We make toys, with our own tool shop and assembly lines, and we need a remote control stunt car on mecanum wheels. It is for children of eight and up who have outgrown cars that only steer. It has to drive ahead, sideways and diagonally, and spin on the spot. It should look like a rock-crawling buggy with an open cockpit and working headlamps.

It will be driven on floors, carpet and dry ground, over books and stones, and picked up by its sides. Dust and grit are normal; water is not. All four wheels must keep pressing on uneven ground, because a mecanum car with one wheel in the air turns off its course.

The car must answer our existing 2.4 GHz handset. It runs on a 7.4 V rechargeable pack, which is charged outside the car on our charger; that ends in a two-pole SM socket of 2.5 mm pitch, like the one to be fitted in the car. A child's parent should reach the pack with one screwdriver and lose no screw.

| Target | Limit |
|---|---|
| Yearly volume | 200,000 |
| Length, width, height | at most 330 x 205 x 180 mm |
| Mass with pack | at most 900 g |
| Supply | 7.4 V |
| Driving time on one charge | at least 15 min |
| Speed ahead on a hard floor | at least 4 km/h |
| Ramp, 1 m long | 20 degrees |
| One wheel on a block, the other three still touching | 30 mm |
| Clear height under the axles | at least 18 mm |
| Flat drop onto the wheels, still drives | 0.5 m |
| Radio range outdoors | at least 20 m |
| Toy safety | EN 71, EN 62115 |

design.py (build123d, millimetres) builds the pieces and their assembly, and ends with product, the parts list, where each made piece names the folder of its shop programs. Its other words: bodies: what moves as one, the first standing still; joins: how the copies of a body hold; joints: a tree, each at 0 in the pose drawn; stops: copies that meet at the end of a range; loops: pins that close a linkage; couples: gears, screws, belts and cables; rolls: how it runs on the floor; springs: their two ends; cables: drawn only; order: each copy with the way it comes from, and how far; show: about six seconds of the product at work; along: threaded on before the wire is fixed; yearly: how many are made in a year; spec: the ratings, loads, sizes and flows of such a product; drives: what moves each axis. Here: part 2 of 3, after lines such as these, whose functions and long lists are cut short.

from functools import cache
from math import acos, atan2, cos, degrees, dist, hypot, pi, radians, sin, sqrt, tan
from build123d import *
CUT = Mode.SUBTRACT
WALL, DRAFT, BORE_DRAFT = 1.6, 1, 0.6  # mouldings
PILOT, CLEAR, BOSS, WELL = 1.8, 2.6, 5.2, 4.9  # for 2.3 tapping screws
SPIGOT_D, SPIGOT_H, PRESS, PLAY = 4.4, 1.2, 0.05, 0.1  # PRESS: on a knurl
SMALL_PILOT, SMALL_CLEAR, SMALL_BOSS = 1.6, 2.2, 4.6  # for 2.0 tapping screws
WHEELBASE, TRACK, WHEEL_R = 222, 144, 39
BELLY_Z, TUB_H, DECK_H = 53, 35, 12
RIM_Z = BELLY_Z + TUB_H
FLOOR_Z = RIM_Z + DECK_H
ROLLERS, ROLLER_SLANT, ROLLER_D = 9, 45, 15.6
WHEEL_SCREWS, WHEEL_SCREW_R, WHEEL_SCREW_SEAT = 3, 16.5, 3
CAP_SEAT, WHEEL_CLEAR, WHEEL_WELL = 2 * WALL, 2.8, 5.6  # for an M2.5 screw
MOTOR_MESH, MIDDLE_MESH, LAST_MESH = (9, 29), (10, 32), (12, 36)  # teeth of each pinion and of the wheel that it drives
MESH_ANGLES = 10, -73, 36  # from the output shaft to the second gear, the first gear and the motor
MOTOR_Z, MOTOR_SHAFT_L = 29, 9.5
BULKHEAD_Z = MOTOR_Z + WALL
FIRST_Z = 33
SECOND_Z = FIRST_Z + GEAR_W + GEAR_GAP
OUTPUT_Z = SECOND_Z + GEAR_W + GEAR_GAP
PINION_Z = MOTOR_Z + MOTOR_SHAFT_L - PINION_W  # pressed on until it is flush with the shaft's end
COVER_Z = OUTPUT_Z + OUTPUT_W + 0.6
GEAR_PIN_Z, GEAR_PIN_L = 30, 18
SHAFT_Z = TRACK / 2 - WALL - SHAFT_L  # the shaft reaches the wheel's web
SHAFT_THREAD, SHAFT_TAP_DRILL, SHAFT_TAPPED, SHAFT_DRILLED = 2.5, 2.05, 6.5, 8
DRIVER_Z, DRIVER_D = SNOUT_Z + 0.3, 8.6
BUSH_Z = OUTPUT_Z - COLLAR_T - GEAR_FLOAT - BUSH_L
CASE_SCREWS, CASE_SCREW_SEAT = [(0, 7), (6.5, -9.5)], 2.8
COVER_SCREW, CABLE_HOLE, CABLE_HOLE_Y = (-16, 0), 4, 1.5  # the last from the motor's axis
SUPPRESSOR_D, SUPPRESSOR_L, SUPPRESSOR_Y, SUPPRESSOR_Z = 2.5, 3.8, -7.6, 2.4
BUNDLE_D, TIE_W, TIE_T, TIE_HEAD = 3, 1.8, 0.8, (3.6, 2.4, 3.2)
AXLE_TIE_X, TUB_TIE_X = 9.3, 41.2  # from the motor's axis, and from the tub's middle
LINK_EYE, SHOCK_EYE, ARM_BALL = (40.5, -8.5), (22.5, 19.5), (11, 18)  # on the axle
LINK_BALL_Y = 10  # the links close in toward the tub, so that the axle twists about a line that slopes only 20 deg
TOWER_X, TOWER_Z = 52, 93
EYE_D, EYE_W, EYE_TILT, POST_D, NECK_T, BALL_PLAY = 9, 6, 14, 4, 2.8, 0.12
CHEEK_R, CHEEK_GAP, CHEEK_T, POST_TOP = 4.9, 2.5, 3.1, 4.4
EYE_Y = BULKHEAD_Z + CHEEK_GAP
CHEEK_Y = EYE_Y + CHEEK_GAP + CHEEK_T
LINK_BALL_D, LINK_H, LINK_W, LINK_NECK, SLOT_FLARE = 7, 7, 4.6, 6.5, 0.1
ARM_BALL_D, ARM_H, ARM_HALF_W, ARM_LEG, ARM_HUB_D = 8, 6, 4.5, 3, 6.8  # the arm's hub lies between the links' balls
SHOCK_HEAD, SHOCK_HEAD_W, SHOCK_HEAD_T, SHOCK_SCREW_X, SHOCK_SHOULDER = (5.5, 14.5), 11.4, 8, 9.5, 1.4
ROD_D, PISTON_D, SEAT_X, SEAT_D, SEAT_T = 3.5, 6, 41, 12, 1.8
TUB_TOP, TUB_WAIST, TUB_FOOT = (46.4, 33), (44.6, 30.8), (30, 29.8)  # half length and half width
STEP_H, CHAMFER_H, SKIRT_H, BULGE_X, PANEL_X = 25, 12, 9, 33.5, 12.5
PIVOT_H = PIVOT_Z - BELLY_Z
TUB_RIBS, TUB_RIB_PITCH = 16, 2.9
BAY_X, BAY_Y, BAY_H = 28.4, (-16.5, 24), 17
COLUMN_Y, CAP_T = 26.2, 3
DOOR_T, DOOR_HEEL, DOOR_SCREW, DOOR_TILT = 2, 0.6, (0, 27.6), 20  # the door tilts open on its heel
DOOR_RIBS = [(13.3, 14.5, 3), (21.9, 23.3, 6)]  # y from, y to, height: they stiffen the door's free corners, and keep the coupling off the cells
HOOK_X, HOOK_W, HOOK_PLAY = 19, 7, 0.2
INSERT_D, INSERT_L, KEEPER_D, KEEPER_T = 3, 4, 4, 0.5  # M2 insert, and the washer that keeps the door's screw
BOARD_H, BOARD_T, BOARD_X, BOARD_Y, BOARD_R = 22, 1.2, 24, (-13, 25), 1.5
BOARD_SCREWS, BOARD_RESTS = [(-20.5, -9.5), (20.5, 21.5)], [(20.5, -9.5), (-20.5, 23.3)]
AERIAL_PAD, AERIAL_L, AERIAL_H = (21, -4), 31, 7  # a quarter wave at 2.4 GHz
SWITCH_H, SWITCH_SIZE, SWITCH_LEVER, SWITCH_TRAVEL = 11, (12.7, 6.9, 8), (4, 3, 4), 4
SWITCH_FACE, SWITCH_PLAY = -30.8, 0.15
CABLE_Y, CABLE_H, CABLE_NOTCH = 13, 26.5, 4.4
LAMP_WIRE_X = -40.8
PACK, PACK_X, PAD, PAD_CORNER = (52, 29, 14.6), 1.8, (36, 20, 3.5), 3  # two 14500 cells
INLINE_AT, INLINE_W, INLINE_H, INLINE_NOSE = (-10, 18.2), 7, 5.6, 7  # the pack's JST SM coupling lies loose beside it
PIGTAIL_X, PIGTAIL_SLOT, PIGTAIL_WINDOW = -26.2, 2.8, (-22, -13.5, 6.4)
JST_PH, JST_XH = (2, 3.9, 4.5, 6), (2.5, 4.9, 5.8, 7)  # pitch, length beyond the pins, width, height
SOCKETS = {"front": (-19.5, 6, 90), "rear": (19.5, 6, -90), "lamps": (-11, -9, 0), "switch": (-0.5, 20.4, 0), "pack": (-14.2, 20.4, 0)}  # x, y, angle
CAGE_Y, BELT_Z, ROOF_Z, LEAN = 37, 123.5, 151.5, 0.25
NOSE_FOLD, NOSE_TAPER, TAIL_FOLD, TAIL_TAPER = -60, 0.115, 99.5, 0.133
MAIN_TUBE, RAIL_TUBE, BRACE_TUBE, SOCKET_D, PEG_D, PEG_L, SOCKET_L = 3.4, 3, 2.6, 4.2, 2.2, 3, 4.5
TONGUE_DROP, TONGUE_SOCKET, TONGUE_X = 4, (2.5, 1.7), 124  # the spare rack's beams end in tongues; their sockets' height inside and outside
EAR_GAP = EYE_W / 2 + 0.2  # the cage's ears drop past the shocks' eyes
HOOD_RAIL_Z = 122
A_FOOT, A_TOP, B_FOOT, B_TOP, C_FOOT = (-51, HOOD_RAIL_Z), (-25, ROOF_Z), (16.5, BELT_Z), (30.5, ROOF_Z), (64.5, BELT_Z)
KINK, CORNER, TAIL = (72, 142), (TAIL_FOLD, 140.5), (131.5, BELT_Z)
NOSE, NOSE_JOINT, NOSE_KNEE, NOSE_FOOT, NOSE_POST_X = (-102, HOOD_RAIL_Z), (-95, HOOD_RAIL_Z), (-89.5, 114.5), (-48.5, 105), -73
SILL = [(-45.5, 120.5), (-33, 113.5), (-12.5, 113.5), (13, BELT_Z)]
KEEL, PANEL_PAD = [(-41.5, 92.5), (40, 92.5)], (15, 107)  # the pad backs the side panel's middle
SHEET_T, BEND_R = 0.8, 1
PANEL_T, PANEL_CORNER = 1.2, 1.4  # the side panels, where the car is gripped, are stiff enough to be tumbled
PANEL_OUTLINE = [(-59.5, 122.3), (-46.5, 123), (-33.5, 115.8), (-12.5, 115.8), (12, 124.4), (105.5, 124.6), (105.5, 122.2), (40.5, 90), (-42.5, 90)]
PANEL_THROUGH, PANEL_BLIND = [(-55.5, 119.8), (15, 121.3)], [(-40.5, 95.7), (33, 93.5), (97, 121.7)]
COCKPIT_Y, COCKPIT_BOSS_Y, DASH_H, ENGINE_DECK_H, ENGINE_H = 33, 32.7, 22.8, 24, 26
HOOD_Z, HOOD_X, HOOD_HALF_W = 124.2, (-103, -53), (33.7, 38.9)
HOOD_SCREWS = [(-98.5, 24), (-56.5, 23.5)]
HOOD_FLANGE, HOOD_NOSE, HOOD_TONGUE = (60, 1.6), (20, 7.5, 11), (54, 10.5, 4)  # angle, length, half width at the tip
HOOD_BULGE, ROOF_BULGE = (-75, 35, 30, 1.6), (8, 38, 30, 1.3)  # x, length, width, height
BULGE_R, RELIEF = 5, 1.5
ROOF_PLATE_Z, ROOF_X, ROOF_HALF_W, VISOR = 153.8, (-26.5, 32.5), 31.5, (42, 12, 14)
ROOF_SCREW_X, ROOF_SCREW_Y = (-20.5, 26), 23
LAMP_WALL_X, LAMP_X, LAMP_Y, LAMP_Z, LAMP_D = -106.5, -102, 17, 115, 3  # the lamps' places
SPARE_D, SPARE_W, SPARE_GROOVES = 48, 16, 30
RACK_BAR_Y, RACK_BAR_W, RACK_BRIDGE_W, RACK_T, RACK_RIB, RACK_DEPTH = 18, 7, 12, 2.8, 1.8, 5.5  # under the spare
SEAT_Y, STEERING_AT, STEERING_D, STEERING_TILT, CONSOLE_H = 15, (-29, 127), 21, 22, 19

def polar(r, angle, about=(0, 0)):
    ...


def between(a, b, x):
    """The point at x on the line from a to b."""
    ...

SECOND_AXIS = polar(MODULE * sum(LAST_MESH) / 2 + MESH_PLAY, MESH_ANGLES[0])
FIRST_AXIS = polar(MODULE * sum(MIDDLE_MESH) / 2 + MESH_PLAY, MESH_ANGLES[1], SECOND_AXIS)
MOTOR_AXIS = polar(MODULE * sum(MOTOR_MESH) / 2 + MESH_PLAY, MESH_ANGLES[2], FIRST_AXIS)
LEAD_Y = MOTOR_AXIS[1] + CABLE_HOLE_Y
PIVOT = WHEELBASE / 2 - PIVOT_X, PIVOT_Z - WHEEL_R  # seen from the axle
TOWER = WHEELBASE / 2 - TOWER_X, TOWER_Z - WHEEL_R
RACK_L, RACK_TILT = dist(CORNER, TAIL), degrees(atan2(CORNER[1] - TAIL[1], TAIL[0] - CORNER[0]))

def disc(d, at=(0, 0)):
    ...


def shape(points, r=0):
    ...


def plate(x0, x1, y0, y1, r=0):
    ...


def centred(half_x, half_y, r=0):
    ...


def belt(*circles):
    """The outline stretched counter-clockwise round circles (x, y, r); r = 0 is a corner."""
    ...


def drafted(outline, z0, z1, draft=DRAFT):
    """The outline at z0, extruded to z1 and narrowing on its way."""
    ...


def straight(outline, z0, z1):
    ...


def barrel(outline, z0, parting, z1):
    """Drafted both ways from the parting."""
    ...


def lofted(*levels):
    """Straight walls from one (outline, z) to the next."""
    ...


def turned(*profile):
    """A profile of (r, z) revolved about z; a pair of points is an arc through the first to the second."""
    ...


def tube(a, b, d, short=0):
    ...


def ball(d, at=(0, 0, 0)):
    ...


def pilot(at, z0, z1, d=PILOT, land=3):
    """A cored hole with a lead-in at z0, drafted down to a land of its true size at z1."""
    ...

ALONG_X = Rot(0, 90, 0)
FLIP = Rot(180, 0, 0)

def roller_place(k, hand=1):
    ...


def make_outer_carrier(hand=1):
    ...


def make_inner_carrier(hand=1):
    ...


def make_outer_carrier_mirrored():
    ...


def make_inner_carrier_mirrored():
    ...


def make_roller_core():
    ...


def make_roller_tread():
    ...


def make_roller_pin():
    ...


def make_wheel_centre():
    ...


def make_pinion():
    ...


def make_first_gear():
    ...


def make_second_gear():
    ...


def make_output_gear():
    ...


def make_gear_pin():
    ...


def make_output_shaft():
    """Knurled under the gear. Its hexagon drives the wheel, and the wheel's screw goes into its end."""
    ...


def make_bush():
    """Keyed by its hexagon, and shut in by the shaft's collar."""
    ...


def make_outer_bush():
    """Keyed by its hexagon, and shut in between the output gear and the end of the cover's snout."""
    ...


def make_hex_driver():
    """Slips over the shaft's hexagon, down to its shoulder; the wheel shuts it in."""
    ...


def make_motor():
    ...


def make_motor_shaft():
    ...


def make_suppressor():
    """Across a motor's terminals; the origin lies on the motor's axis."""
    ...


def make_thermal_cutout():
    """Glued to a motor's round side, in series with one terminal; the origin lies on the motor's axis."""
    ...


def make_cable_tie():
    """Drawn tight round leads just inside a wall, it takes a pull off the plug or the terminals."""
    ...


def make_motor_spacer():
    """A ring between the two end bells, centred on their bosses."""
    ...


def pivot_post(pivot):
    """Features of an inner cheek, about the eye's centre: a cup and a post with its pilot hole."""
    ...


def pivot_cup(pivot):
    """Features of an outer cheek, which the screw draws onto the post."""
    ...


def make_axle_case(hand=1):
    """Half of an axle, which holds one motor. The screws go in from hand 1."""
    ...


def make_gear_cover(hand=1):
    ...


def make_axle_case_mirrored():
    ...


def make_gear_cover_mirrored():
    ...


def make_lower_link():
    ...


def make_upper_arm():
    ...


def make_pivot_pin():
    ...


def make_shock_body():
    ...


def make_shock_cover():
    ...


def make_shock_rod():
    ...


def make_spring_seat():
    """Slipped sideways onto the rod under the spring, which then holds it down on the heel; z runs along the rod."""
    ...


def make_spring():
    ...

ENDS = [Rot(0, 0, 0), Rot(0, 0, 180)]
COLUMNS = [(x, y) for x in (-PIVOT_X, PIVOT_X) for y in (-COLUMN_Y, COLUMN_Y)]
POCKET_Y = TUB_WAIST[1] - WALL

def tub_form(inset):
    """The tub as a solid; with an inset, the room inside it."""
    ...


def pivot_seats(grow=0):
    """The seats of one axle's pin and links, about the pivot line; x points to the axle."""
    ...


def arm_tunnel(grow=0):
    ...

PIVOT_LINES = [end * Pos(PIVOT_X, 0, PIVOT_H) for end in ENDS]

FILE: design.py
SWITCH_BACK = SWITCH_FACE + SWITCH_SIZE[2]


def tub_slots():
    """Slots in the battery bay's walls, for the door's hooks and the switch's pins."""
    slots = [(-HOOK_X, HOOK_W + 0.8, 0.7), (HOOK_X, HOOK_W + 0.8, 0.7), (0, 3, 1.5)]
    return [drafted(plate(x - w / 2, x + w / 2, BAY_Y[0] - WALL - 0.5, BAY_Y[0] + reach), BAY_H + WALL, WALL, BORE_DRAFT) for x, w, reach in slots]


def lead_notches():
    notch = drafted(plate(TUB_WAIST[0] - 3, TUB_TOP[0] + 1, -CABLE_Y - CABLE_NOTCH / 2, CABLE_NOTCH / 2 - CABLE_Y), TUB_H, CABLE_H - 2)
    return [end * notch for end in ENDS]


def switch_window():
    return plate(-2, 2, SWITCH_H - 4.5, SWITCH_H + 4.5, 0.5)


def make_tub():
    roof, beside = BAY_H + WALL, PACK[1] / 2 + 0.2
    ribs = [(x, CHAMFER_H + 4.5 if abs(x) < TUB_RIB_PITCH else CHAMFER_H + 0.2 if abs(x) < PANEL_X + 0.5 else 8) for x in ((k - (TUB_RIBS - 1) / 2) * TUB_RIB_PITCH for k in range(TUB_RIBS))]
    pack_ribs = [Pos(PACK_X - PACK[0] / 2 - 1, 0) * centred(0.7, 8), *(end * plate(21, BAY_X + 0.5, side * beside, side * (beside + 1.4)) for end, side in zip(ENDS, (1, -1))),
                 *(plate(x - 0.7, x + 0.7, BAY_Y[0] - 0.5, -beside) for x in (-8, 8))]
    window_x0, window_x1, window_w = PIGTAIL_WINDOW
    keyhole = plate(window_x0, window_x1, -window_w / 2, window_w / 2, 0.5) + plate(PIGTAIL_X - PIGTAIL_SLOT / 2, window_x1 - 1, -PIGTAIL_SLOT / 2, PIGTAIL_SLOT / 2, 1)
    with BuildPart() as room:
        add(tub_form(WALL))
        with Locations(*PIVOT_LINES):
            add([pivot_seats(1.4), arm_tunnel(WALL)], mode=CUT)
        for x, y in COLUMNS:
            add(drafted(belt((x, y, 3), (x, y * 1.25, 1.6)), PIVOT_H, TUB_H, BORE_DRAFT), mode=CUT)
        for side in (1, -1):  # the switch's cradle
            add(drafted(plate(side * (SWITCH_SIZE[1] / 2 + 0.05), side * (SWITCH_SIZE[1] / 2 + 1.5), -35, SWITCH_BACK - 1), 0, SWITCH_H + 3, BORE_DRAFT), mode=CUT)
        add(drafted(plate(-0.7, 0.7, -35, SWITCH_BACK - 1), 0, SWITCH_H - SWITCH_SIZE[0] / 2), mode=CUT)
        add(Pos(DOOR_SCREW[0], 0) * drafted(plate(-INSERT_D - 0.2, INSERT_D + 0.2, BAY_Y[1], 35), 0, KEEPER_T + INSERT_L + 2.4), mode=CUT)  # the insert's block, from wall to wall
    with BuildPart() as p:
        add(tub_form(0))
        with Locations(*ENDS):
            add([drafted(plate(x - 0.8, x + 0.8, TUB_TOP[1] - 1.9, TUB_TOP[1] + 0.7), TUB_H, foot, BORE_DRAFT) for x, foot in ribs])
        add(room.part, mode=CUT)
        with Locations(*PIVOT_LINES):
            add([pivot_seats(), arm_tunnel(), *neck_reliefs()], mode=CUT)
        with Locations(*COLUMNS):
            add(drafted(disc(SPIGOT_D), TUB_H, TUB_H + SPIGOT_H))
            add([pilot((0, 0), TUB_H + SPIGOT_H, TUB_H - 8.5), pilot((0, 0), PIVOT_H, PIVOT_H + 9)], mode=CUT)
        add([drafted(disc(BOSS if at in BOARD_SCREWS else 3, at), BAY_H, BOARD_H) for at in BOARD_SCREWS + BOARD_RESTS])
        add([pilot(at, BOARD_H, BAY_H) for at in BOARD_SCREWS], mode=CUT)
        add([straight(disc(KEEPER_D + 0.3, DOOR_SCREW), 0, KEEPER_T), straight(disc(INSERT_D, DOOR_SCREW), 0, KEEPER_T + INSERT_L + 1)], mode=CUT)  # the keeper fills its recess and backs the door
        add([drafted(rib, BAY_H, 6) for rib in pack_ribs])
        add(tub_slots() + lead_notches(), mode=CUT)
        add(Pos(0, INLINE_AT[1]) * straight(keyhole, BAY_H, roof), mode=CUT)  # passes the pigtail's plug, and stops its tie
        add(Plane.XZ.location * straight(switch_window(), TUB_TOP[1] - 2.5, TUB_TOP[1] + 1), mode=CUT)
    return p.part


def cap_pockets():
    """The hollow of the skid, and the room in which the upper arm droops."""
    return [drafted(plate(-4.6, 0.2, -ARM_HALF_W - 0.3, ARM_HALF_W + 0.3), 0, WALL - PIVOT_H), drafted(plate(-ARM_HUB_D / 2 - 0.3, 8, -ARM_HALF_W - 0.25, ARM_HALF_W + 0.25), 0, -4.2)]


def link_slots():
    """They flare away from the balls, so that the links are still free when the axle's twist meets its stop."""
    def slot(side, z):
        inner, outer = [(-0.6, -2.5), (8, -3)], [(8, 9), (2.2, 2.7), (-0.6, 2.5)]
        return shape([(x, side * (LINK_BALL_Y + y - z * SLOT_FLARE * (1 if y > 0 else -1))) for x, y in inner + outer]), z
    return [lofted(slot(side, -6), slot(side, 0)) for side in (1, -1)]


def neck_reliefs():
    """Room in the tub for the links' necks at full bump."""
    return [Pos(0, side * LINK_BALL_Y) * Plane.XZ.location * straight(shape([(2.5, 0), (6.8, 0), (2.5, 1.1)]), -2.6, 2.6) for side in (1, -1)]


def make_pivot_cap():
    """Screwed up under each end of the tub; x points to the axle and z = 0 is the pivot line."""
    with BuildPart() as p:
        add(pivot_seats(1.4))
        split(bisect_by=Plane.XY, keep=Keep.BOTTOM)
        add(drafted(plate(-6.4, 6.4, 0.35 - POCKET_Y, POCKET_Y - 0.35, 1), 0, -CAP_T))
        add(drafted(plate(-6.2, 1.8, -ARM_HALF_W - 1.9, ARM_HALF_W + 1.9, 1), 0, -PIVOT_H))  # skid
        add([*cap_pockets(), pivot_seats(), *link_slots()], mode=CUT)
        for side in (1, -1):
            add(straight(disc(CLEAR, (0, side * COLUMN_Y)), -CAP_T, 0), mode=CUT)
    return p.part


def make_battery_door():
    """Its hooks go into the bay's slots, and it swings shut on its heel."""
    with BuildPart() as p:
        add(drafted(plate(-BAY_X - 1.2, BAY_X + 1.2, BAY_Y[0] - DOOR_HEEL, BAY_Y[1] + 2.2, 2), 0, -DOOR_T, 10))
        add(drafted(belt((*DOOR_SCREW, 3.6), (-12, BAY_Y[1], 1), (12, BAY_Y[1], 1)), 0, -DOOR_T, 10))
        add([drafted(plate(1.5 - BAY_X, BAY_X - 1.5, y0, y1), 0, height) for y0, y1, height in DOOR_RIBS])
        for x in (-HOOK_X, HOOK_X):
            with Locations((x, BAY_Y[0] + HOOK_PLAY)):
                add(straight(plate(-HOOK_W / 2 - 1, HOOK_W / 2 + 1, -3, 0), -DOOR_T, 0), mode=CUT)
                add(straight(plate(-HOOK_W / 2, HOOK_W / 2, 0, 1.8), 0, WALL + HOOK_PLAY))
                add(drafted(plate(-HOOK_W / 2 + 0.1, HOOK_W / 2 - 0.1, -1.9, 1.7), WALL + HOOK_PLAY, WALL + HOOK_PLAY + 1.4, 10))
        for y in (14, 17, 20):  # thumb grip
            add(drafted(plate(-8, 8, y - 0.6, y + 0.6, 0.5), -DOOR_T, -DOOR_T - 0.5, 20))
        add(straight(disc(SMALL_CLEAR, DOOR_SCREW), -DOOR_T, 0), mode=CUT)
    return p.part


def make_battery_pad():
    with BuildPart() as p:
        extrude(centred(PAD[0] / 2, PAD[1] / 2, PAD_CORNER), PAD[2])
    return p.part


DECK_PARTING = TOWER_Z - RIM_Z
TOWERS = [end * side * Pos(-TOWER_X, hand * DECK_PARTING, EYE_Y) for end in ENDS for side, hand in ((Plane.XZ.location, 1), (Plane.XZ.location * FLIP, -1))]
DECK_SCREW_SEAT = SPIGOT_H + WALL


def deck_room(inset):
    with BuildPart() as p:
        add(drafted(centred(TUB_TOP[0] - inset, TUB_TOP[1] - inset, 2.5 - inset), 0, DECK_H - inset))
        for x, y in COLUMNS:
            add(drafted(belt((x, y, 2.4 + inset), (x, y * 1.25, 0.4 + inset)), DECK_H, 0), mode=CUT)
    return p.part


def make_deck():
    ceiling = DECK_H - WALL
    with BuildPart() as tower:
        add(barrel(plate(TUB_TOP[0] - 1, TOWER_X + 6, BULKHEAD_Z - CHEEK_T, BULKHEAD_Z), 0, DECK_PARTING, DECK_H))
        add(Plane.XZ.location * straight(belt((TOWER_X, DECK_PARTING, CHEEK_R), (TUB_TOP[0] - 1, DECK_H - 0.6, 0), (TUB_TOP[0] - 1, 0.1, 0)), -EYE_Y, 0), mode=Mode.INTERSECT)
        mirror(about=Plane.XZ)
    with BuildPart() as p:
        add(barrel(centred(TUB_TOP[0] + 0.1, TUB_TOP[1] + 0.1, 2.6), 0, DECK_PARTING, DECK_H))
        fillet(p.edges().group_by(Axis.Z)[-1], 1.5)
        with Locations(*ENDS):
            add(tower.part)
            add(drafted(plate(TUB_TOP[0] - WALL + 0.05, TUB_TOP[0] - 0.05, 0.15 - CABLE_Y - CABLE_NOTCH / 2, CABLE_NOTCH / 2 - CABLE_Y - 0.15), 0, CABLE_H + 2.2 - TUB_H))  # closes the leads' notch
        add(deck_room(WALL), mode=CUT)
        for place in TOWERS:
            pivot_post(place)
        for at in COLUMNS:
            add(drafted(disc(WELL + 0.2, at), DECK_H, DECK_SCREW_SEAT), mode=CUT)
            add(straight(disc(SPIGOT_D + 0.15, at), 0, SPIGOT_H), mode=CUT)
            add(straight(disc(CLEAR, at), 0, DECK_SCREW_SEAT), mode=CUT)
        for side in (1, -1):  # fingers that pass a push on the switch to the battery bay's wall, with shoulders that hold it down
            add(drafted(plate(side * 1.8, side * 4.1, SWITCH_BACK - 0.2, BAY_Y[0] - WALL + 0.25), ceiling, SWITCH_H - TUB_H - 4, BORE_DRAFT))
            add(drafted(plate(side * 1.8, side * 4.1, SWITCH_BACK - 4, SWITCH_BACK + 1), ceiling, SWITCH_H + SWITCH_SIZE[0] / 2 + SWITCH_PLAY - TUB_H, BORE_DRAFT))
        add(Pos(LAMP_WIRE_X, 0) * straight(centred(2.6, 3.4, 1), ceiling, DECK_H), mode=CUT)  # passes the lamps' plug
    return p.part


# ---------------------------------------------------------------- electrics

def make_board():
    with BuildPart() as p:
        extrude(plate(-BOARD_X, BOARD_X, *BOARD_Y, BOARD_R), BOARD_T)
        for at in BOARD_SCREWS:
            add(straight(disc(2.7, at), 0, BOARD_T), mode=CUT)
        add(straight(disc(0.8, AERIAL_PAD), 0, BOARD_T), mode=CUT)
    return p.part


def make_aerial():
    with BuildPart() as p:
        with BuildLine(Plane.XZ):
            FilletPolyline((0, 0), (0, AERIAL_H), (AERIAL_L - AERIAL_H, AERIAL_H), radius=4)
        with BuildSketch():
            Circle(0.6)
        sweep()
        add(straight(disc(0.6), -BOARD_T - 0.6, 0))
    return p.part


def socket(series, pins):
    pitch, beyond, width, height = series
    half = (pitch * (pins - 1) + beyond) / 2
    with BuildPart() as p:
        extrude(centred(half, width / 2), height)
        add(straight(centred(half - 0.55, width / 2 - 0.55), 1.6, height), mode=CUT)
        add(straight(plate(-0.7, 0.7, 0, width), 1.6, height), mode=CUT)  # key
    return p.part


def plug(series, pins):
    pitch, beyond, width, height = series
    half = (pitch * (pins - 1) + beyond) / 2
    with BuildPart() as p:
        add(straight(centred(half - 0.55, width / 2 - 0.53), 1.6, height))  # a friction fit across its width
        add(straight(plate(-0.6, 0.6, 0, width / 2), 2, height))
        add(straight(centred(half, width / 2), height, height + 2))
    return p.part


def make_motor_socket():
    return socket(JST_PH, 4)


def make_motor_plug():
    return plug(JST_PH, 4)


def make_lamp_socket():
    return socket(JST_PH, 2)


def make_lamp_plug():
    return plug(JST_PH, 2)


def make_power_socket():
    return socket(JST_XH, 2)


def make_power_plug():
    return plug(JST_XH, 2)


def make_battery_socket():
    """The car's half of the coupling; x = 0 is its mouth."""
    with BuildPart() as p:
        add(straight(plate(0, 14, -INLINE_W / 2, INLINE_W / 2), 0, INLINE_H))
        add(straight(plate(0, INLINE_NOSE, 0.7 - INLINE_W / 2, INLINE_W / 2 - 0.7), 0.7, INLINE_H - 0.7), mode=CUT)
        add(Plane.XZ.location * straight(shape([(1.5, INLINE_H), (3.5, INLINE_H), (3.5, INLINE_H + 0.7)]), -1.3, 1.3))  # catch
    return p.part


def make_battery_plug():
    top = INLINE_H + 0.1
    latch = [(-7, INLINE_H), (-5, INLINE_H), (-5, top + 0.8), (3.6, top + 0.8), (3.6, top + 0.1), (4.2, top + 0.1), (5.6, top + 1.6), (-9, top + 1.6), (-9, top + 0.8), (-7, top + 0.8)]
    with BuildPart() as p:
        add(straight(plate(-9, 0, -INLINE_W / 2, INLINE_W / 2), 0, INLINE_H))
        add(straight(plate(0, INLINE_NOSE - 0.2, 0.75 - INLINE_W / 2, INLINE_W / 2 - 0.75), 0.75, INLINE_H - 0.75))
        add(Plane.XZ.location * straight(shape(latch), -1.5, 1.5))
    return p.part


def make_pack():
    with BuildPart() as p:
        with BuildSketch(Plane.YZ):
            SlotOverall(PACK[1], PACK[2])
        extrude(amount=PACK[0] / 2, both=True)
        fillet(p.edges().filter_by(Axis.X, reverse=True), 1)
    return p.part


def make_switch():
    length, width, height = SWITCH_SIZE
    with BuildPart() as p:
        add(straight(centred(length / 2 - 0.2, width / 2 - 0.2), 0, height))
        add(straight(centred(length / 2, width / 2), 0.8, height))
        add(straight(centred((SWITCH_LEVER[0] + SWITCH_TRAVEL) / 2 + 0.1, SWITCH_LEVER[1] / 2 + 0.1), height - 1, height), mode=CUT)
        with Locations(*[(x, 0, -1.2) for x in (-4.7, 0, 4.7)]):
            Box(1.2, 0.4, 4)
    return p.part


def make_switch_lever():
    with BuildPart() as p:
        with Locations((-SWITCH_TRAVEL / 2, 0)):
            add(straight(centred(SWITCH_LEVER[0] / 2, SWITCH_LEVER[1] / 2), SWITCH_SIZE[2] - 0.95, SWITCH_SIZE[2] + SWITCH_LEVER[2]))
    return p.part


def make_headlamp():
    r = LAMP_D / 2
    with BuildPart() as p:
        add(turned((0, 0), (1.9, 0), (1.9, 1), (r, 1), (r, 3.7), (polar(r, 45, (0, 3.7)), (0, 3.7 + r))))
        with Locations((-1.25, 0, -2), (1.25, 0, -2)):
            Box(0.5, 0.5, 4)
    return p.part


# ---------------------------------------------------------------- cage

def cage_inset(x, z):
    """How far the cage lies inside its widest plane: it leans in above the belt and narrows at both ends."""
    return LEAN * max(z - BELT_Z, 0) + NOSE_TAPER * max(NOSE_FOLD - x, 0) + TAIL_TAPER * max(x - TAIL_FOLD, 0)


def cage_point(node):
    """In the cage side's frame: y up from the belt, z outward."""
    return Vector(node[0], node[1] - BELT_Z, -cage_inset(*node))


def peg_root(node):
    return CAGE_Y - cage_inset(*node) - SOCKET_L


def tongue(grow=0):
    return belt((0, 0, PEG_D / 2 + grow), (0, -TONGUE_DROP, PEG_D / 2 - 0.1 + grow))


def post_grooves():
    """Open downward, so that the finished body drops over the four shock posts."""
    groove = belt((0, 0, POST_D / 2 + 0.05), (0, -CHEEK_R - 2, POST_D / 2 + 0.9))
    return [Pos(x, TOWER_Z - BELT_Z, EYE_Y - CAGE_Y) * straight(groove, 0, POST_TOP) for x in (-TOWER_X, TOWER_X)]


SOCKET_NODES, RACK_NODES = [NOSE, NOSE_JOINT, A_TOP, B_TOP, TAIL], [CORNER, between(CORNER, TAIL, TONGUE_X)]
PANEL_Y = CHEEK_Y + 0.2


def make_cage_side(hand=1):
    fold, hood_fold = (TAIL_FOLD, BELT_Z), (NOSE_FOLD, HOOD_RAIL_Z)
    strut_foot, post_x = between(B_TOP, C_FOOT, 52), 76
    runs = [(MAIN_TUBE, [A_FOOT, A_TOP, B_TOP, KINK, CORNER, TAIL]),
            (RAIL_TUBE, [NOSE, NOSE_JOINT, hood_fold, A_FOOT, *SILL, fold, TAIL]),
            (RAIL_TUBE, [NOSE_JOINT, NOSE_KNEE, between(NOSE_KNEE, NOSE_FOOT, NOSE_FOLD), NOSE_FOOT, *KEEL, (TAIL_FOLD - 2, BELT_Z - 1.8)]),
            (RAIL_TUBE, [NOSE_FOOT, PANEL_THROUGH[0]]),
            (RAIL_TUBE - 0.1, [B_FOOT, B_TOP]), (RAIL_TUBE - 0.1, [B_TOP, C_FOOT]),
            (BRACE_TUBE, [between(NOSE_KNEE, NOSE_FOOT, NOSE_POST_X), (NOSE_POST_X, HOOD_RAIL_Z)]),
            (BRACE_TUBE, [between(KINK, CORNER, post_x), (post_x + 1, BELT_Z)]),
            (BRACE_TUBE, [CORNER, (97, 133), (102.5, BELT_Z)]),
            (BRACE_TUBE, [between(B_TOP, KINK, 57), strut_foot]),
            (BRACE_TUBE - 0.2, [between(strut_foot, between(B_TOP, KINK, 57), 53.5), between(B_TOP, KINK, 68)]),
            (BRACE_TUBE, [(-23, KEEL[0][1]), (-23, SILL[1][1])]), (BRACE_TUBE, [(PANEL_THROUGH[1][0], KEEL[0][1]), PANEL_THROUGH[1]])]  # behind the panel
    knots = {}
    for d, run in runs:
        for node in run[1:-1]:
            knots.setdefault(node, d + 0.15)
    knots |= {A_FOOT: MAIN_TUBE + 0.15} | dict.fromkeys(SOCKET_NODES, SOCKET_D + 0.1)
    inner, outer = EYE_Y + EAR_GAP - CAGE_Y, CHEEK_Y - CAGE_Y
    eyes = [cage_point((x, TOWER_Z)) for x in (-TOWER_X, TOWER_X)]
    with BuildPart() as p:
        add([ball(d, cage_point(node)) for node, d in knots.items()])
        for d, run in runs:
            add([tube(cage_point(a), cage_point(b), d, 0.25) for a, b in zip(run, run[1:])])
        with Locations((0, -BELT_Z)):
            add(barrel(belt((-TOWER_X, TOWER_Z, CHEEK_R), (-42.5, 93, 1), (-48.5, 105, 1), (-54.5, 105.5, 1)), inner, 0, outer))
            add(barrel(belt((TOWER_X, TOWER_Z, CHEEK_R), (57, 101, 1), (44, 94.5, 1)), inner, 0, outer))
            for at in PANEL_THROUGH + PANEL_BLIND:
                add(barrel(disc(SMALL_BOSS, at), (COCKPIT_BOSS_Y if at in PANEL_THROUGH else TUB_TOP[1] + 0.4) - CAGE_Y, 0, PANEL_Y - CAGE_Y))
            add(barrel(disc(3.4, PANEL_PAD), -1.4, 0, PANEL_Y - CAGE_Y))
            for at in PANEL_THROUGH:
                add(straight(disc(SMALL_CLEAR, at), -8, 3), mode=CUT)
            for at in PANEL_BLIND:
                add(pilot(at, PANEL_Y - CAGE_Y, -8, SMALL_PILOT), mode=CUT)
        for eye in eyes:
            pivot_cup(Pos(eye.X, eye.Y, EYE_Y - CAGE_Y))
        add(post_grooves(), mode=CUT)
        for node in SOCKET_NODES:
            with Locations(cage_point(node)):
                add(drafted(disc(SOCKET_D), 0, -SOCKET_L))
                add(pilot((0, 0), -SOCKET_L, PEG_L + 0.3 - SOCKET_L, PEG_D + PLAY), mode=CUT)
        mouth, back = TONGUE_SOCKET
        for node in RACK_NODES:
            with Locations(Pos(cage_point(node)) * Rot(0, 0, -RACK_TILT)):
                add(barrel(tongue((SOCKET_D - PEG_D) / 2 + 0.1), -mouth, 0, back))
                add(lofted((tongue(0.3), -mouth), (tongue(PLAY / 2), 0.3 - mouth), (tongue(PLAY / 2), PEG_L + 0.1 - mouth)), mode=CUT)
        if hand < 0:
            mirror(about=Plane.XZ, mode=Mode.REPLACE)
    return p.part


def make_cage_side_mirrored():
    return make_cage_side(-1)


def cross_tube(x, node):
    """A tube between the cage sides, with a peg at each end."""
    root, r, peg = peg_root(node), RAIL_TUBE / 2, PEG_D / 2
    half = [(r, root), (peg, root), (peg, root + PEG_L - 0.3), (peg - 0.3, root + PEG_L), (0, root + PEG_L)]
    return Pos(x, 0) * Rot(90, 0, 0) * turned(*[(a, -b) for a, b in half[::-1]], *half)


def make_roof_frame():
    top = ROOF_PLATE_Z - ROOF_Z
    with BuildPart() as p:
        for node in (A_TOP, B_TOP):
            add(cross_tube(node[0], node))
        for y in (-ROOF_SCREW_Y, ROOF_SCREW_Y):
            add(tube((A_TOP[0], y, 0), (B_TOP[0], y, 0), BRACE_TUBE))
            for x in ROOF_SCREW_X:
                add(barrel(disc(SMALL_BOSS, (x, y)), -2.6, 0, top))
                add(pilot((x, y), top, -2.6, SMALL_PILOT), mode=CUT)
    return p.part


def make_lamp_bar():
    """x from the front peg, z from the rail."""
    front, rear, drop = LAMP_WALL_X - NOSE[0], NOSE_JOINT[0] - NOSE[0], LAMP_Z - HOOD_RAIL_Z
    screw_x, screw_y = HOOD_SCREWS[0][0] - NOSE[0], HOOD_SCREWS[0][1]
    back, top = LAMP_X - 1 - NOSE[0], HOOD_Z - HOOD_RAIL_Z
    with BuildPart() as p:
        add(barrel(plate(front, rear, -screw_y - 1, screw_y + 1, 1), -WALL / 2, 0, WALL / 2))
        add(drafted(plate(front, front + 1.9, -screw_y - 1, screw_y + 1, 0.7), 0, drop - 4.5))
        for x, node in ((0, NOSE), (rear, NOSE_JOINT)):
            add(cross_tube(x, node))
        for side in (1, -1):
            add(lofted(*[(plate(front + 1, x, side * (screw_y - 0.8 + lean), side * (screw_y + 0.8 - lean)), z) for x, lean, z in ((rear + 3, 0, 0), (rear + 2, 0.1, drop + 1), (2, 0.15, drop - 2.5))]))
            add(drafted(plate(front + 1, back + 0.1, side * LAMP_Y - 3, side * LAMP_Y + 3), 0, drop - 3, BORE_DRAFT))
            add(Pos(0, side * LAMP_Y, drop) * ALONG_X * drafted(disc(6), front + 0.5, front - 0.6, 10))
            add(Pos(0, side * LAMP_Y, drop) * ALONG_X * straight(disc(LAMP_D + PLAY), front - 1, back + 1), mode=CUT)  # 3 mm LED
            add(barrel(disc(SMALL_BOSS, (screw_x, side * screw_y)), -4, 0, top))
            add(pilot((screw_x, side * screw_y), top, -2.8, SMALL_PILOT), mode=CUT)
    return p.part


def make_spare_rack():
    half, top, rib = RACK_L / 2, RAIL_TUBE / 2, RACK_RIB / 2
    beams = [dist(CORNER, node) - half for node in RACK_NODES]
    with BuildPart() as p:
        add(cross_tube(half, TAIL))
        for x, node in zip(beams, RACK_NODES):
            root = CAGE_Y - cage_inset(*node) - TONGUE_SOCKET[0]
            add([tube((x, -root, 0), (x, root, 0), RAIL_TUBE), drafted(Pos(x, 0) * centred(PEG_D / 2 + PLAY, root), 0, -RACK_DEPTH)])
            for side in (1, -1):
                add(Pos(x, 0) * Plane.XZ.location * lofted(*[(tongue(grow), side * y) for grow, y in ((0, root - 0.5), (0, root + PEG_L - 0.3), (-0.3, root + PEG_L))]))
        for y in (-RACK_BAR_Y, RACK_BAR_Y):
            add(barrel(plate(-half, half, y - RACK_BAR_W / 2, y + RACK_BAR_W / 2), -RACK_T / 2, 0, RACK_T / 2))
            add(drafted(plate(*beams, y - rib, y + rib), 0, -RACK_DEPTH))
        add(barrel(centred(RACK_BRIDGE_W / 2, RACK_BAR_Y), -RACK_T / 2, 0, RACK_T / 2))
        for side in (1, -1):
            add(drafted(Pos(side * (RACK_BRIDGE_W / 2 - RACK_RIB), 0) * centred(rib, RACK_BAR_Y), 0, -RACK_DEPTH))
        add(barrel(disc(8), -top, 0, top))
        add(straight(disc(SPIGOT_D + 0.15), top - SPIGOT_H, top), mode=CUT)
        add(straight(disc(CLEAR), -top, top), mode=CUT)
    return p.part


def make_spare_tyre():
    r, w, rim, dish = SPARE_D / 2, SPARE_W, 14, SPARE_W - 4
    tread = [(r - 2.2, 0), (r - 0.9, 1.2), (r - 0.3, 3.2), (r, w / 2), (r - 0.3, w - 3.2), (r - 1.1, w - 1.2), (r - 3, w)]
    groove = lofted(*[(shape([(x - 0.9, 0), (x + 1.6, -1.7), (x + 1.6, 1.7)]), z) for x, z in tread])
    with BuildPart() as p:
        add(turned((0, 0), tread[0], (tread[1], tread[2]), (tread[3], tread[4]), (tread[5], tread[6]), (rim + 2.5, w), (rim + 0.6, w - 1), (rim - 0.6, w - 1), (rim - 1.6, dish), (0, dish)))
        with PolarLocations(0, SPARE_GROOVES):
            add([groove, drafted(plate(rim + 4, r, -1.1, 1.1), w, w - 0.6, 40)], mode=CUT)  # each groove runs on over the shoulder
        add(turned((BOSS / 2, 0), (r - 4.1, 0), (r - 4.3, w - WALL), (rim + 2.8, w - WALL), (rim + 0.8, w - 2.6), (rim - 0.5, dish - WALL), (BOSS / 2 + 0.2, dish - WALL)), mode=CUT)
        add(drafted(disc(7), dish, dish + 1.5, 15))  # the mock rim's hub and spokes
        with PolarLocations(0, 6):
            add(drafted(plate(2, rim - 1, -0.9, 0.9), dish, dish + 1.2, 10))
        add(drafted(disc(SPIGOT_D), 0, -SPIGOT_H))
        add(pilot((0, 0), -SPIGOT_H, dish - 1), mode=CUT)
    return p.part


# ---------------------------------------------------------------- cockpit: z from the deck

def hump(inset, y, *levels):
    """One of the cockpit's forms about y, through levels (x0, x1, half width, z); with an inset, its hollow."""
    top = levels[-1][3]
    return lofted(*[(plate(x0 + inset, x1 - inset, y - half + inset, y + half - inset, 2.2 - inset), z - inset * (z == top)) for x0, x1, half, z in levels])

@cache
def cockpit_form(inset):
    with BuildPart() as p:
        add(hump(inset, 0, (-60.4, -35, COCKPIT_Y, 0), (-60, -37, COCKPIT_Y - 0.4, DASH_H)))
        add(hump(inset, -SEAT_Y, (-48, -33, 9.5, 0), (-47.5, -33.5, 9, DASH_H + 1.8), (-45, -35, 7, 28)))  # instruments
        add(hump(inset, -SEAT_Y, (-40, -23, 5.5, 0), (-39.5, -24.5, 4.8, CONSOLE_H)))
        add(hump(inset, 0, (10.5, 55, COCKPIT_Y, 0), (11, 54.6, COCKPIT_Y - 0.4, ENGINE_DECK_H)))
        add(hump(inset, 0, (21.5, 53, 15, 0), (22, 52.5, 14.5, ENGINE_H)))  # mock engine
        add(drafted(disc(16.6 - 2 * inset, (40, 0)), 0, 28.6 - inset))
        with Locations((0, -SEAT_Y), (0, SEAT_Y)):  # cushion, back and headrest
            add(hump(inset, 0, (-15, 8, 11, 0), (-14.5, 7.5, 10.6, 7), (-13, 7, 9.5, 9)))
            add(hump(inset, 0, (1, 18.5, 11.5, 0), (6.3, 18, 11, 26.5), (7.2, 17.8, 10.6, 29.5), (8.6, 17.6, 9.8, 32), (10.6, 17.3, 8, 34)))
            add(hump(inset, 0, (10.2, 17.6, 6.4, 26), (10.9, 17.2, 5.8, 34.5), (11.2, 17, 5.5, 36.3), (12, 16.5, 4.6, 38.2)))
    return p.part


def dash_slant():
    return Plane.XZ.location * straight(shape([(-46, 0), (-70, 0), (-70, 34)]), -40, 40)


COCKPIT_HOLES = [Pos(x, 0, z - FLOOR_Z) * Rot(-90 * side, 0, 0) for side in (1, -1) for x, z in PANEL_THROUGH]


def column_peg(grow=0):
    with BuildSketch() as s:
        Circle(1.6 + grow)
        Rectangle(2.6 + 2 * grow, 4, mode=Mode.INTERSECT)
    return s.sketch


def make_cockpit():
    hood_x, hood_y = HOOD_SCREWS[1]
    sill = [(-40, 0), (14, 0), (14, 21), (SILL[2][0], SILL[2][1] - FLOOR_Z), (SILL[1][0], SILL[1][1] - FLOOR_Z), (-40, 17.5)]
    with BuildPart() as sides:
        for side in (1, -1):
            add(drafted(plate(-41, 15, side * COCKPIT_Y, side * (COCKPIT_Y - 2)), 0, DASH_H))
        add(Plane.XZ.location * straight(shape(sill), -40, 40), mode=Mode.INTERSECT)
    with BuildPart() as p:
        add(drafted(plate(-40, 14, 1 - COCKPIT_Y, COCKPIT_Y - 1), 0, WALL))
        add([cockpit_form(0), sides.part])
        add(cockpit_form(WALL), mode=CUT)
        add([drafted(plate(x - 2, x + 2, side * (COCKPIT_Y - 1.2), side * 25.4), ceiling - 0.5, z - FLOOR_Z - 2) for (x, z), ceiling in zip(PANEL_THROUGH, (DASH_H, ENGINE_DECK_H)) for side in (1, -1)])
        with Locations((hood_x, hood_y), (hood_x, -hood_y)):
            add(barrel(disc(SMALL_BOSS), 18, DASH_H - 1, HOOD_Z - FLOOR_Z))
            add(pilot((0, 0), HOOD_Z - FLOOR_Z, 19.2, SMALL_PILOT), mode=CUT)
        with Locations(*COCKPIT_HOLES):
            add(straight(disc(SMALL_PILOT), 26.6, COCKPIT_Y), mode=CUT)
        with Locations((STEERING_AT[0], -SEAT_Y)):
            add(drafted(plate(-3.2, 3.2, -3.6, 3.6), CONSOLE_H - 1, CONSOLE_H - 3))
            add(straight(column_peg(PLAY / 2), CONSOLE_H - 3, CONSOLE_H), mode=CUT)
        add(dash_slant(), mode=CUT)
        with Locations((37, 0)), GridLocations(4, 22, 7, 2):  # fins on the mock engine
            add(drafted(centred(0.9, 2), ENGINE_H, ENGINE_H + 1, 15))
    return p.part


def make_steering_wheel():
    ring, foot = STEERING_D / 2 - 1.1, FLOOR_Z + CONSOLE_H - STEERING_AT[1]
    with BuildPart() as p:
        with Locations(Rot(0, STEERING_TILT, 0)):
            Torus(ring, 1.1, rotation=(0, 0, 180))
            add(turned((0, -1.5), (2.6, -1.5), (3.4, 0), (2.6, 1.5), (0, 1.5)))
            for angle in (0, 105, -105):
                add(barrel(Rot(0, 0, angle) * plate(2, ring, -0.9, 0.9), -0.7, 0, 0.7))
        add(drafted(disc(4.3), -0.2, foot))
        add(straight(column_peg(), foot, foot - 3))
    return p.part


# ---------------------------------------------------------------- panels: z = 0 is the underside

def make_side_panel():
    with BuildPart() as p:
        with Locations((0, -BELT_Z)):
            add(straight(shape(PANEL_OUTLINE, PANEL_CORNER), 0, PANEL_T))
            for at in PANEL_THROUGH + PANEL_BLIND:
                add(straight(disc(SMALL_CLEAR, at), 0, PANEL_T), mode=CUT)
    return p.part


def edge_frame(a, b):
    """At the middle of an outline's edge, which runs clockwise from a to b: x along it, y outward."""
    return Pos((a[0] + b[0]) / 2, (a[1] + b[1]) / 2) * Rot(0, 0, degrees(atan2(b[1] - a[1], b[0] - a[0])))


def flange(frame, half, angle, length, tip_half):
    """Features of a flange bent down from an edge; gives the frame at its tip."""
    bend = Face(Wire.make_polygon([(-half, 0, 0), (half, 0, 0), (half, 0, SHEET_T), (-half, 0, SHEET_T)]))
    add(frame * Solid.revolve(bend, angle, Axis((0, 0, -BEND_R), (-1, 0, 0))))
    frame = frame * Pos(0, 0, -BEND_R) * Rot(-angle, 0, 0) * Pos(0, 0, BEND_R)
    add(frame * straight(shape([(-half, 0), (half, 0), (tip_half, length), (-tip_half, length)]), 0, SHEET_T))
    return frame * Pos(0, length)


def emboss(x, length, width, height):
    for z, mode in ((SHEET_T, Mode.ADD), (0, CUT)):
        add(Pos(x, 0) * drafted(centred(length / 2 + height, width / 2 + height, BULGE_R + height), z, z + height, 45), mode=mode)


HOOD_MIDDLE = sum(HOOD_X) / 2
HOOD_CORNERS = [(x - HOOD_MIDDLE, side * y) for side in (1, -1) for x, y in list(zip(HOOD_X, HOOD_HALF_W))[::side]]  # clockwise
HOOD_HOLES = [(x - HOOD_MIDDLE, side * y) for x, y in HOOD_SCREWS for side in (1, -1)]
ROOF_HOLES = [(x, side * ROOF_SCREW_Y) for x in ROOF_SCREW_X for side in (1, -1)]


def make_hood():
    a, b, c, d = HOOD_CORNERS
    with BuildPart() as p:
        add(straight(shape(HOOD_CORNERS), 0, SHEET_T))
        for edge in ((a, b), (c, d)):
            flange(edge_frame(*edge), dist(*edge) / 2, *HOOD_FLANGE, dist(*edge) / 2)
        tip = flange(edge_frame(d, a), HOOD_HALF_W[0] - RELIEF, *HOOD_NOSE)
        flange(tip, HOOD_NOSE[2], *HOOD_TONGUE)
        emboss(HOOD_BULGE[0] - HOOD_MIDDLE, *HOOD_BULGE[1:])
        for at in HOOD_HOLES:
            add(straight(disc(SMALL_CLEAR, at), 0, SHEET_T), mode=CUT)
    return p.part


ROOF_CORNERS = [(ROOF_X[0], ROOF_HALF_W), (ROOF_X[1] - 2, ROOF_HALF_W), (ROOF_X[1], ROOF_HALF_W - 2), (ROOF_X[1], 2 - ROOF_HALF_W), (ROOF_X[1] - 2, -ROOF_HALF_W), (ROOF_X[0], -ROOF_HALF_W)]


def make_roof():
    with BuildPart() as p:
        add(straight(shape(ROOF_CORNERS), 0, SHEET_T))
        flange(edge_frame(ROOF_CORNERS[-1], ROOF_CORNERS[0]), ROOF_HALF_W, *VISOR)
        emboss(*ROOF_BULGE)
        for at in ROOF_HOLES:
            add(straight(disc(SMALL_CLEAR, at), 0, SHEET_T), mode=CUT)
    return p.part


# ---------------------------------------------------------------- screws

@cache
def tapping_screw(d, length, head_d, head_h):
    point = 0.8 * d
    with BuildPart() as p:
        add(turned((0, -length), (0.1 * d, -length), (d / 2, point - length), (d / 2, 0), (head_d / 2, 0), (head_d / 2, head_h * 0.55), (head_d / 3, head_h), (0, head_h)))
        with PolarLocations(0, 2, angular_range=180):
            add(lofted((centred(d * 0.15, d * 0.1), head_h - d * 0.5), (centred(d * 0.5, d * 0.12), head_h)), mode=CUT)
    return p.part


def machine_screw(d, length, head_d, head_h):
    point = 0.12 * d
    with BuildPart() as p:
        add(turned((0, -length), (d / 2 - point, -length), (d / 2, point - length), (d / 2, 0), (head_d / 2, 0), (head_d / 2, head_h * 0.45), (head_d * 0.3, head_h), (0, head_h)))
        with PolarLocations(0, 2, angular_range=180):
            add(lofted((centred(d * 0.15, d * 0.1), head_h - d * 0.5), (centred(d * 0.5, d * 0.12), head_h)), mode=CUT)
    return p.part


def make_short_screw():
    return tapping_screw(2.3, 6, 4.4, 1.9)


def make_screw():
    return tapping_screw(2.3, 8, 4.4, 1.9)


def make_pivot_screw():
    return tapping_screw(2, 8, 3.8, 1.66)


def make_wheel_screw():
    return machine_screw(SHAFT_THREAD, 10, 5, 2.1)


def make_door_screw():
    return machine_screw(2, 6, 4, 1.6)


def threaded_ring(outside, length):
    with BuildPart() as p:
        add(straight(disc(outside), 0, -length))
        add(straight(disc(2), 0, -length), mode=CUT)  # M2
    return p.part


def make_door_insert():
    return threaded_ring(INSERT_D, INSERT_L)


def make_screw_keeper():
    return threaded_ring(KEEPER_D, KEEPER_T)


def make_hood_screw():
    return tapping_screw(2, 5, 4, 0.8)


def make_panel_screw():
    return tapping_screw(2, 6, 4, 0.8)


def make_body_screw():
    return tapping_screw(2, 12, 4, 0.8)


# ---------------------------------------------------------------- where everything stands

LEFT = Plane.XZ.location
SIDES = [(LEFT, 1), (LEFT * FLIP, -1)]
AXLE_NAMES = ["front", "rear"]
AXLES = [end * Pos(-WHEELBASE / 2, 0, WHEEL_R) for end in ENDS]
CORNER_NAMES = ["front left", "front right", "rear right", "rear left"]
CORNERS = [(axle * side, hand) for axle in AXLES for side, hand in SIDES]
WHEEL_ANGLES = [7.5, 97.5, 75.5, 47.5]


def at_corner(c, at=(0, 0), z=0, angle=0):
    frame, hand = CORNERS[c]
    return frame * Pos(at[0], hand * at[1], z) * Rot(0, 0, hand * angle)


def aimed(c, start, end, z):
    """A frame at start whose x points to end."""
    return at_corner(c, start, z, degrees(atan2(end[1] - start[1], end[0] - start[0])))


def meshed(angle, toward, driver, driven):
    """The angle of a gear that lies toward that side of its driver."""
    return toward + 180 + 180 / driven + (toward - angle) * driver / driven


FIRST_ANGLE = meshed(0, MESH_ANGLES[2] + 180, *MOTOR_MESH)
SECOND_ANGLE = meshed(FIRST_ANGLE, MESH_ANGLES[1] + 180, *MIDDLE_MESH)
OUTPUT_ANGLE = meshed(SECOND_ANGLE, MESH_ANGLES[0] + 180, *LAST_MESH)

FOUR = range(4)
WHEELS = [at_corner(c, z=TRACK / 2, angle=WHEEL_ANGLES[c]) for c in FOUR]
ROLLER_PLACES = [WHEELS[c] * roller_place(k, CORNERS[c][1]) for c in FOUR for k in range(ROLLERS)]
LINKS = [aimed(c, LINK_EYE, PIVOT, EYE_Y) for c in FOUR]
SHOCKS = [aimed(c, TOWER, SHOCK_EYE, EYE_Y) for c in FOUR]
ARMS = [aimed(c, PIVOT, ARM_BALL, 0) * Rot(90, 0, 0) for c in (0, 2)]
TUB, DECK, COCKPIT = Pos(0, 0, BELLY_Z), Pos(0, 0, RIM_Z), Pos(0, 0, FLOOR_Z)
BOARD = TUB * Pos(0, 0, BOARD_H)
SWITCH = TUB * Pos(0, SWITCH_BACK, SWITCH_H) * LEFT * Rot(0, 0, 90)
PLUGS = {name: BOARD * Pos(x, y, BOARD_T) * Rot(0, 0, angle) for name, (x, y, angle) in SOCKETS.items()}
INLINE, PIGTAIL_TIE = TUB * Pos(*INLINE_AT), TUB * Pos(PIGTAIL_X, INLINE_AT[1], BAY_H + WALL + TIE_HEAD[2] / 2)
CAGES = [Pos(0, 0, BELT_Z) * side * Pos(0, 0, CAGE_Y) for side, _ in SIDES]
RACK = Pos((CORNER[0] + TAIL[0]) / 2, 0, (CORNER[1] + TAIL[1]) / 2) * Rot(0, RACK_TILT, 0)
HOOD, ROOF = Pos(HOOD_MIDDLE, 0, HOOD_Z), Pos(0, 0, ROOF_PLATE_Z)
LAMPS = [Pos(LAMP_X, y, LAMP_Z) * Rot(0, -90, 0) * Rot(0, 0, 90) for y in (-LAMP_Y, LAMP_Y)]


def on_panels(points):
    return [side * Pos(x, hand * z, PANEL_Y + PANEL_T) for side, hand in SIDES for x, z in points]


if __name__ == "__main__":
    roller_core, roller_tread, roller_pin, wheel_centre = make_roller_core(), make_roller_tread(), make_roller_pin(), make_wheel_centre()
    outer_carrier, inner_carrier = make_outer_carrier(), make_inner_carrier()
    outer_mirrored, inner_mirrored = make_outer_carrier_mirrored(), make_inner_carrier_mirrored()
    axle_case, gear_cover, case_mirrored, cover_mirrored = make_axle_case(), make_gear_cover(), make_axle_case_mirrored(), make_gear_cover_mirrored()
    motor, motor_shaft, motor_spacer, pinion = make_motor(), make_motor_shaft(), make_motor_spacer(), make_pinion()
    first_gear, second_gear, output_gear, gear_pin = make_first_gear(), make_second_gear(), make_output_gear(), make_gear_pin()
    output_shaft, bush, outer_bush, hex_driver = make_output_shaft(), make_bush(), make_outer_bush(), make_hex_driver()
    lower_link, upper_arm, pivot_cap, pivot_pin, pivot_screw = make_lower_link(), make_upper_arm(), make_pivot_cap(), make_pivot_pin(), make_pivot_screw()
    shock_body, shock_cover, shock_rod, spring, spring_seat = make_shock_body(), make_shock_cover(), make_shock_rod(), make_spring(), make_spring_seat()
    motor_socket, motor_plug, power_socket, power_plug = make_motor_socket(), make_motor_plug(), make_power_socket(), make_power_plug()
    side_panel, headlamp, suppressor, cable_tie = make_side_panel(), make_headlamp(), make_suppressor(), make_cable_tie()
    thermal_cutout = make_thermal_cutout()
    short_screw, screw, wheel_screw = make_short_screw(), make_screw(), make_wheel_screw()
    hood_screw, panel_screw, body_screw = make_hood_screw(), make_panel_screw(), make_body_screw()
    assembly = Compound(children=[
        TUB * make_tub(),  # Tub-1
        DECK * make_deck(),  # Deck-1
        TUB * make_battery_door(),  # Battery door-1
        TUB * Pos(PACK_X, 0, BAY_H - PAD[2]) * make_battery_pad(),  # Battery pad-1
        TUB * Pos(PACK_X, 0, PACK[2] / 2) * make_pack(),  # Battery pack-1
        INLINE * make_battery_plug(),  # Battery plug-1
        INLINE * make_battery_socket(),  # Battery socket-1
        PIGTAIL_TIE * cable_tie,  # Pigtail tie-1
        *[TUB * line * pivot_cap for line in PIVOT_LINES[::-1]],  # Pivot cap
        *[TUB * line * LEFT * pivot_pin for line in PIVOT_LINES[::-1]],  # Pivot pin
        BOARD * make_board(),  # Board-1
        BOARD * Pos(*AERIAL_PAD, BOARD_T) * Rot(0, 0, 240) * make_aerial(),  # Aerial-1
        *[PLUGS[name] * motor_socket for name in AXLE_NAMES],  # Motor socket
        *[PLUGS[name] * motor_plug for name in AXLE_NAMES],  # Motor plug
        *[PLUGS[name] * power_socket for name in ("pack", "switch")],  # Power socket
        *[PLUGS[name] * power_plug for name in ("pack", "switch")],  # Power plug
        PLUGS["lamps"] * make_lamp_socket(),  # Lamp socket-1
        PLUGS["lamps"] * make_lamp_plug(),  # Lamp plug-1
        SWITCH * make_switch(),  # Switch-1
        SWITCH * make_switch_lever(),  # Switch lever-1
        COCKPIT * make_cockpit(),  # Cockpit-1
        Pos(STEERING_AT[0], -SEAT_Y, STEERING_AT[1]) * make_steering_wheel(),  # Steering wheel-1
        CAGES[0] * make_cage_side(),  # Cage side-1
        CAGES[1] * make_cage_side_mirrored(),  # Cage side mirrored-1
        Pos(0, 0, ROOF_Z) * make_roof_frame(),  # Roof frame-1
        Pos(NOSE[0], 0, NOSE[1]) * make_lamp_bar(),  # Lamp bar-1
        *[place * headlamp for place in LAMPS],  # Headlamp
        RACK * make_spare_rack(),  # Spare rack-1
        RACK * Pos(0, 0, RAIL_TUBE / 2) * make_spare_tyre(),  # Spare tyre-1
        *[Pos(0, y, BELT_Z) * LEFT * side_panel for y in (-PANEL_Y, PANEL_Y + PANEL_T)],  # Side panel
        HOOD * make_hood(),  # Hood-1
        ROOF * make_roof(),  # Roof-1
        *[place * upper_arm for place in ARMS],  # Upper arm
        *[place * lower_link for place in LINKS],  # Lower link
        *[place * shock_body for place in SHOCKS],  # Shock body
        *[place * shock_cover for place in SHOCKS],  # Shock cover
        *[place * shock_rod for place in SHOCKS],  # Shock rod
        *[place * Pos(SHOCK_HEAD[1], 0) * ALONG_X * spring for place in SHOCKS],  # Spring
        *[place * Pos(SEAT_X, 0) * ALONG_X * spring_seat for place in SHOCKS],  # Spring seat
        *[at_corner(c) * axle_case for c in (0, 2)],  # Axle case
        *[at_corner(c) * case_mirrored for c in (1, 3)],  # Axle case mirrored
        *[at_corner(c) * gear_cover for c in (0, 2)],  # Gear cover
        *[at_corner(c) * cover_mirrored for c in (1, 3)],  # Gear cover mirrored
        *[at_corner(c, MOTOR_AXIS) * motor_spacer for c in (0, 2)],  # Motor spacer
        *[at_corner(c, MOTOR_AXIS, MOTOR_Z) * motor for c in FOUR],  # Motor
        *[at_corner(c, MOTOR_AXIS, MOTOR_Z) * motor_shaft for c in FOUR],  # Motor shaft
        *[at_corner(c, MOTOR_AXIS, SUPPRESSOR_Z) * suppressor for c in FOUR],  # Suppressor
        *[at_corner(c, MOTOR_AXIS) * thermal_cutout for c in FOUR],  # Thermal cutout
        *[at_corner(c, (MOTOR_AXIS[0] + AXLE_TIE_X, LEAD_Y)) * ALONG_X * cable_tie for c in (0, 2)],  # Axle tie
        *[TUB * end * Pos(TUB_TIE_X, -CABLE_Y, CABLE_H) * LEFT * ALONG_X * cable_tie for end in ENDS[::-1]],  # Tub tie
        *[at_corner(c, MOTOR_AXIS, PINION_Z) * pinion for c in FOUR],  # Pinion
        *[at_corner(c, FIRST_AXIS, FIRST_Z, FIRST_ANGLE) * first_gear for c in FOUR],  # First gear
        *[at_corner(c, SECOND_AXIS, SECOND_Z, SECOND_ANGLE) * second_gear for c in FOUR],  # Second gear
        *[at_corner(c, z=OUTPUT_Z, angle=OUTPUT_ANGLE) * output_gear for c in FOUR],  # Output gear
        *[at_corner(c, axis, GEAR_PIN_Z + GEAR_PIN_L / 2) * gear_pin for c in FOUR for axis in (FIRST_AXIS, SECOND_AXIS)],  # Gear pin
        *[at_corner(c, z=BUSH_Z) * bush for c in FOUR],  # Bush
        *[at_corner(c, z=COVER_Z) * outer_bush for c in FOUR],  # Outer bush
        *[at_corner(c, z=SHAFT_Z, angle=WHEEL_ANGLES[c]) * output_shaft for c in FOUR],  # Output shaft
        *[at_corner(c, z=DRIVER_Z, angle=WHEEL_ANGLES[c]) * hex_driver for c in FOUR],  # Hex driver
        *[place * outer_carrier for place in WHEELS[::2]],  # Outer carrier
        *[place * outer_mirrored for place in WHEELS[1::2]],  # Outer carrier mirrored
        *[place * FLIP * inner_carrier for place in WHEELS[::2]],  # Inner carrier
        *[place * FLIP * inner_mirrored for place in WHEELS[1::2]],  # Inner carrier mirrored
        *[at_corner(c, z=TRACK / 2, angle=90) * wheel_centre for c in FOUR],  # Wheel centre
        *[place * roller_core for place in ROLLER_PLACES],  # Roller core
        *[place * roller_tread for place in ROLLER_PLACES],  # Roller tread
        *[place * roller_pin for place in ROLLER_PLACES],  # Roller pin
        *[place * Pos(0, 0, CAP_SEAT) * wheel_screw for place in WHEELS],  # Wheel screw
        *[place * FLIP * Pos(*polar(WHEEL_SCREW_R, k * 360 / WHEEL_SCREWS), WHEEL_SCREW_SEAT) * screw for place in WHEELS for k in range(WHEEL_SCREWS)],  # Carrier screw
        *[at_corner(c, at, CASE_SCREW_SEAT) * screw for c in (0, 2) for at in CASE_SCREWS],  # Case screw
        *[at_corner(c, at, CHEEK_Y) * pivot_screw for c in FOUR for at in (LINK_EYE, SHOCK_EYE, COVER_SCREW)],  # Cover screw
        *[place * Pos(SHOCK_SCREW_X, 0, SHOCK_HEAD_T / 2) * pivot_screw for place in SHOCKS],  # Shock screw
        *[at_corner(c, TOWER, CHEEK_Y) * pivot_screw for c in FOUR],  # Tower screw
        *[TUB * Pos(*at, PIVOT_H - CAP_T) * FLIP * screw for at in COLUMNS],  # Cap screw
        *[DECK * Pos(*at, DECK_SCREW_SEAT) * screw for at in COLUMNS],  # Deck screw
        *[BOARD * Pos(*at, BOARD_T) * short_screw for at in BOARD_SCREWS],  # Board screw
        TUB * Pos(*DOOR_SCREW, -DOOR_T) * FLIP * make_door_screw(),  # Door screw-1
        TUB * Pos(*DOOR_SCREW, KEEPER_T) * FLIP * make_door_insert(),  # Door insert-1
        TUB * Pos(*DOOR_SCREW, 0) * FLIP * make_screw_keeper(),  # Keeper washer-1
        RACK * Pos(0, 0, -RAIL_TUBE / 2) * FLIP * screw,  # Spare screw-1
        *[place * body_screw for place in on_panels(PANEL_THROUGH)],  # Body screw
        *[place * panel_screw for place in on_panels(PANEL_BLIND)],  # Panel screw
        *[HOOD * Pos(*at, SHEET_T) * hood_screw for at in HOOD_HOLES],  # Hood screw
        *[ROOF * Pos(*at, SHEET_T) * hood_screw for at in ROOF_HOLES],  # Roof screw
    ])


# ---------------------------------------------------------------- the product

def point(place, *at):
    return [round(v, 3) for v in (place * Pos(*(at or (0, 0, 0)))).position]


def way(place, *direction):
    return [round(v, 4) for v in ((place * Pos(*(direction or (0, 0, 1)))).position - place.position).normalized()]


def copies(name, count, group=0):
    """The names of that group of copies."""
    return [f"{name}-{group * count + k + 1}" for k in range(count)]


def handed(name, c):
    return f"{name}{' mirrored' * (c % 2)}-{c // 2 + 1}"


def made(material, finish, *names):
    return {name: {"folder": name.lower().replace(" ", "_"), "material": material, "finish": finish} for name in names}
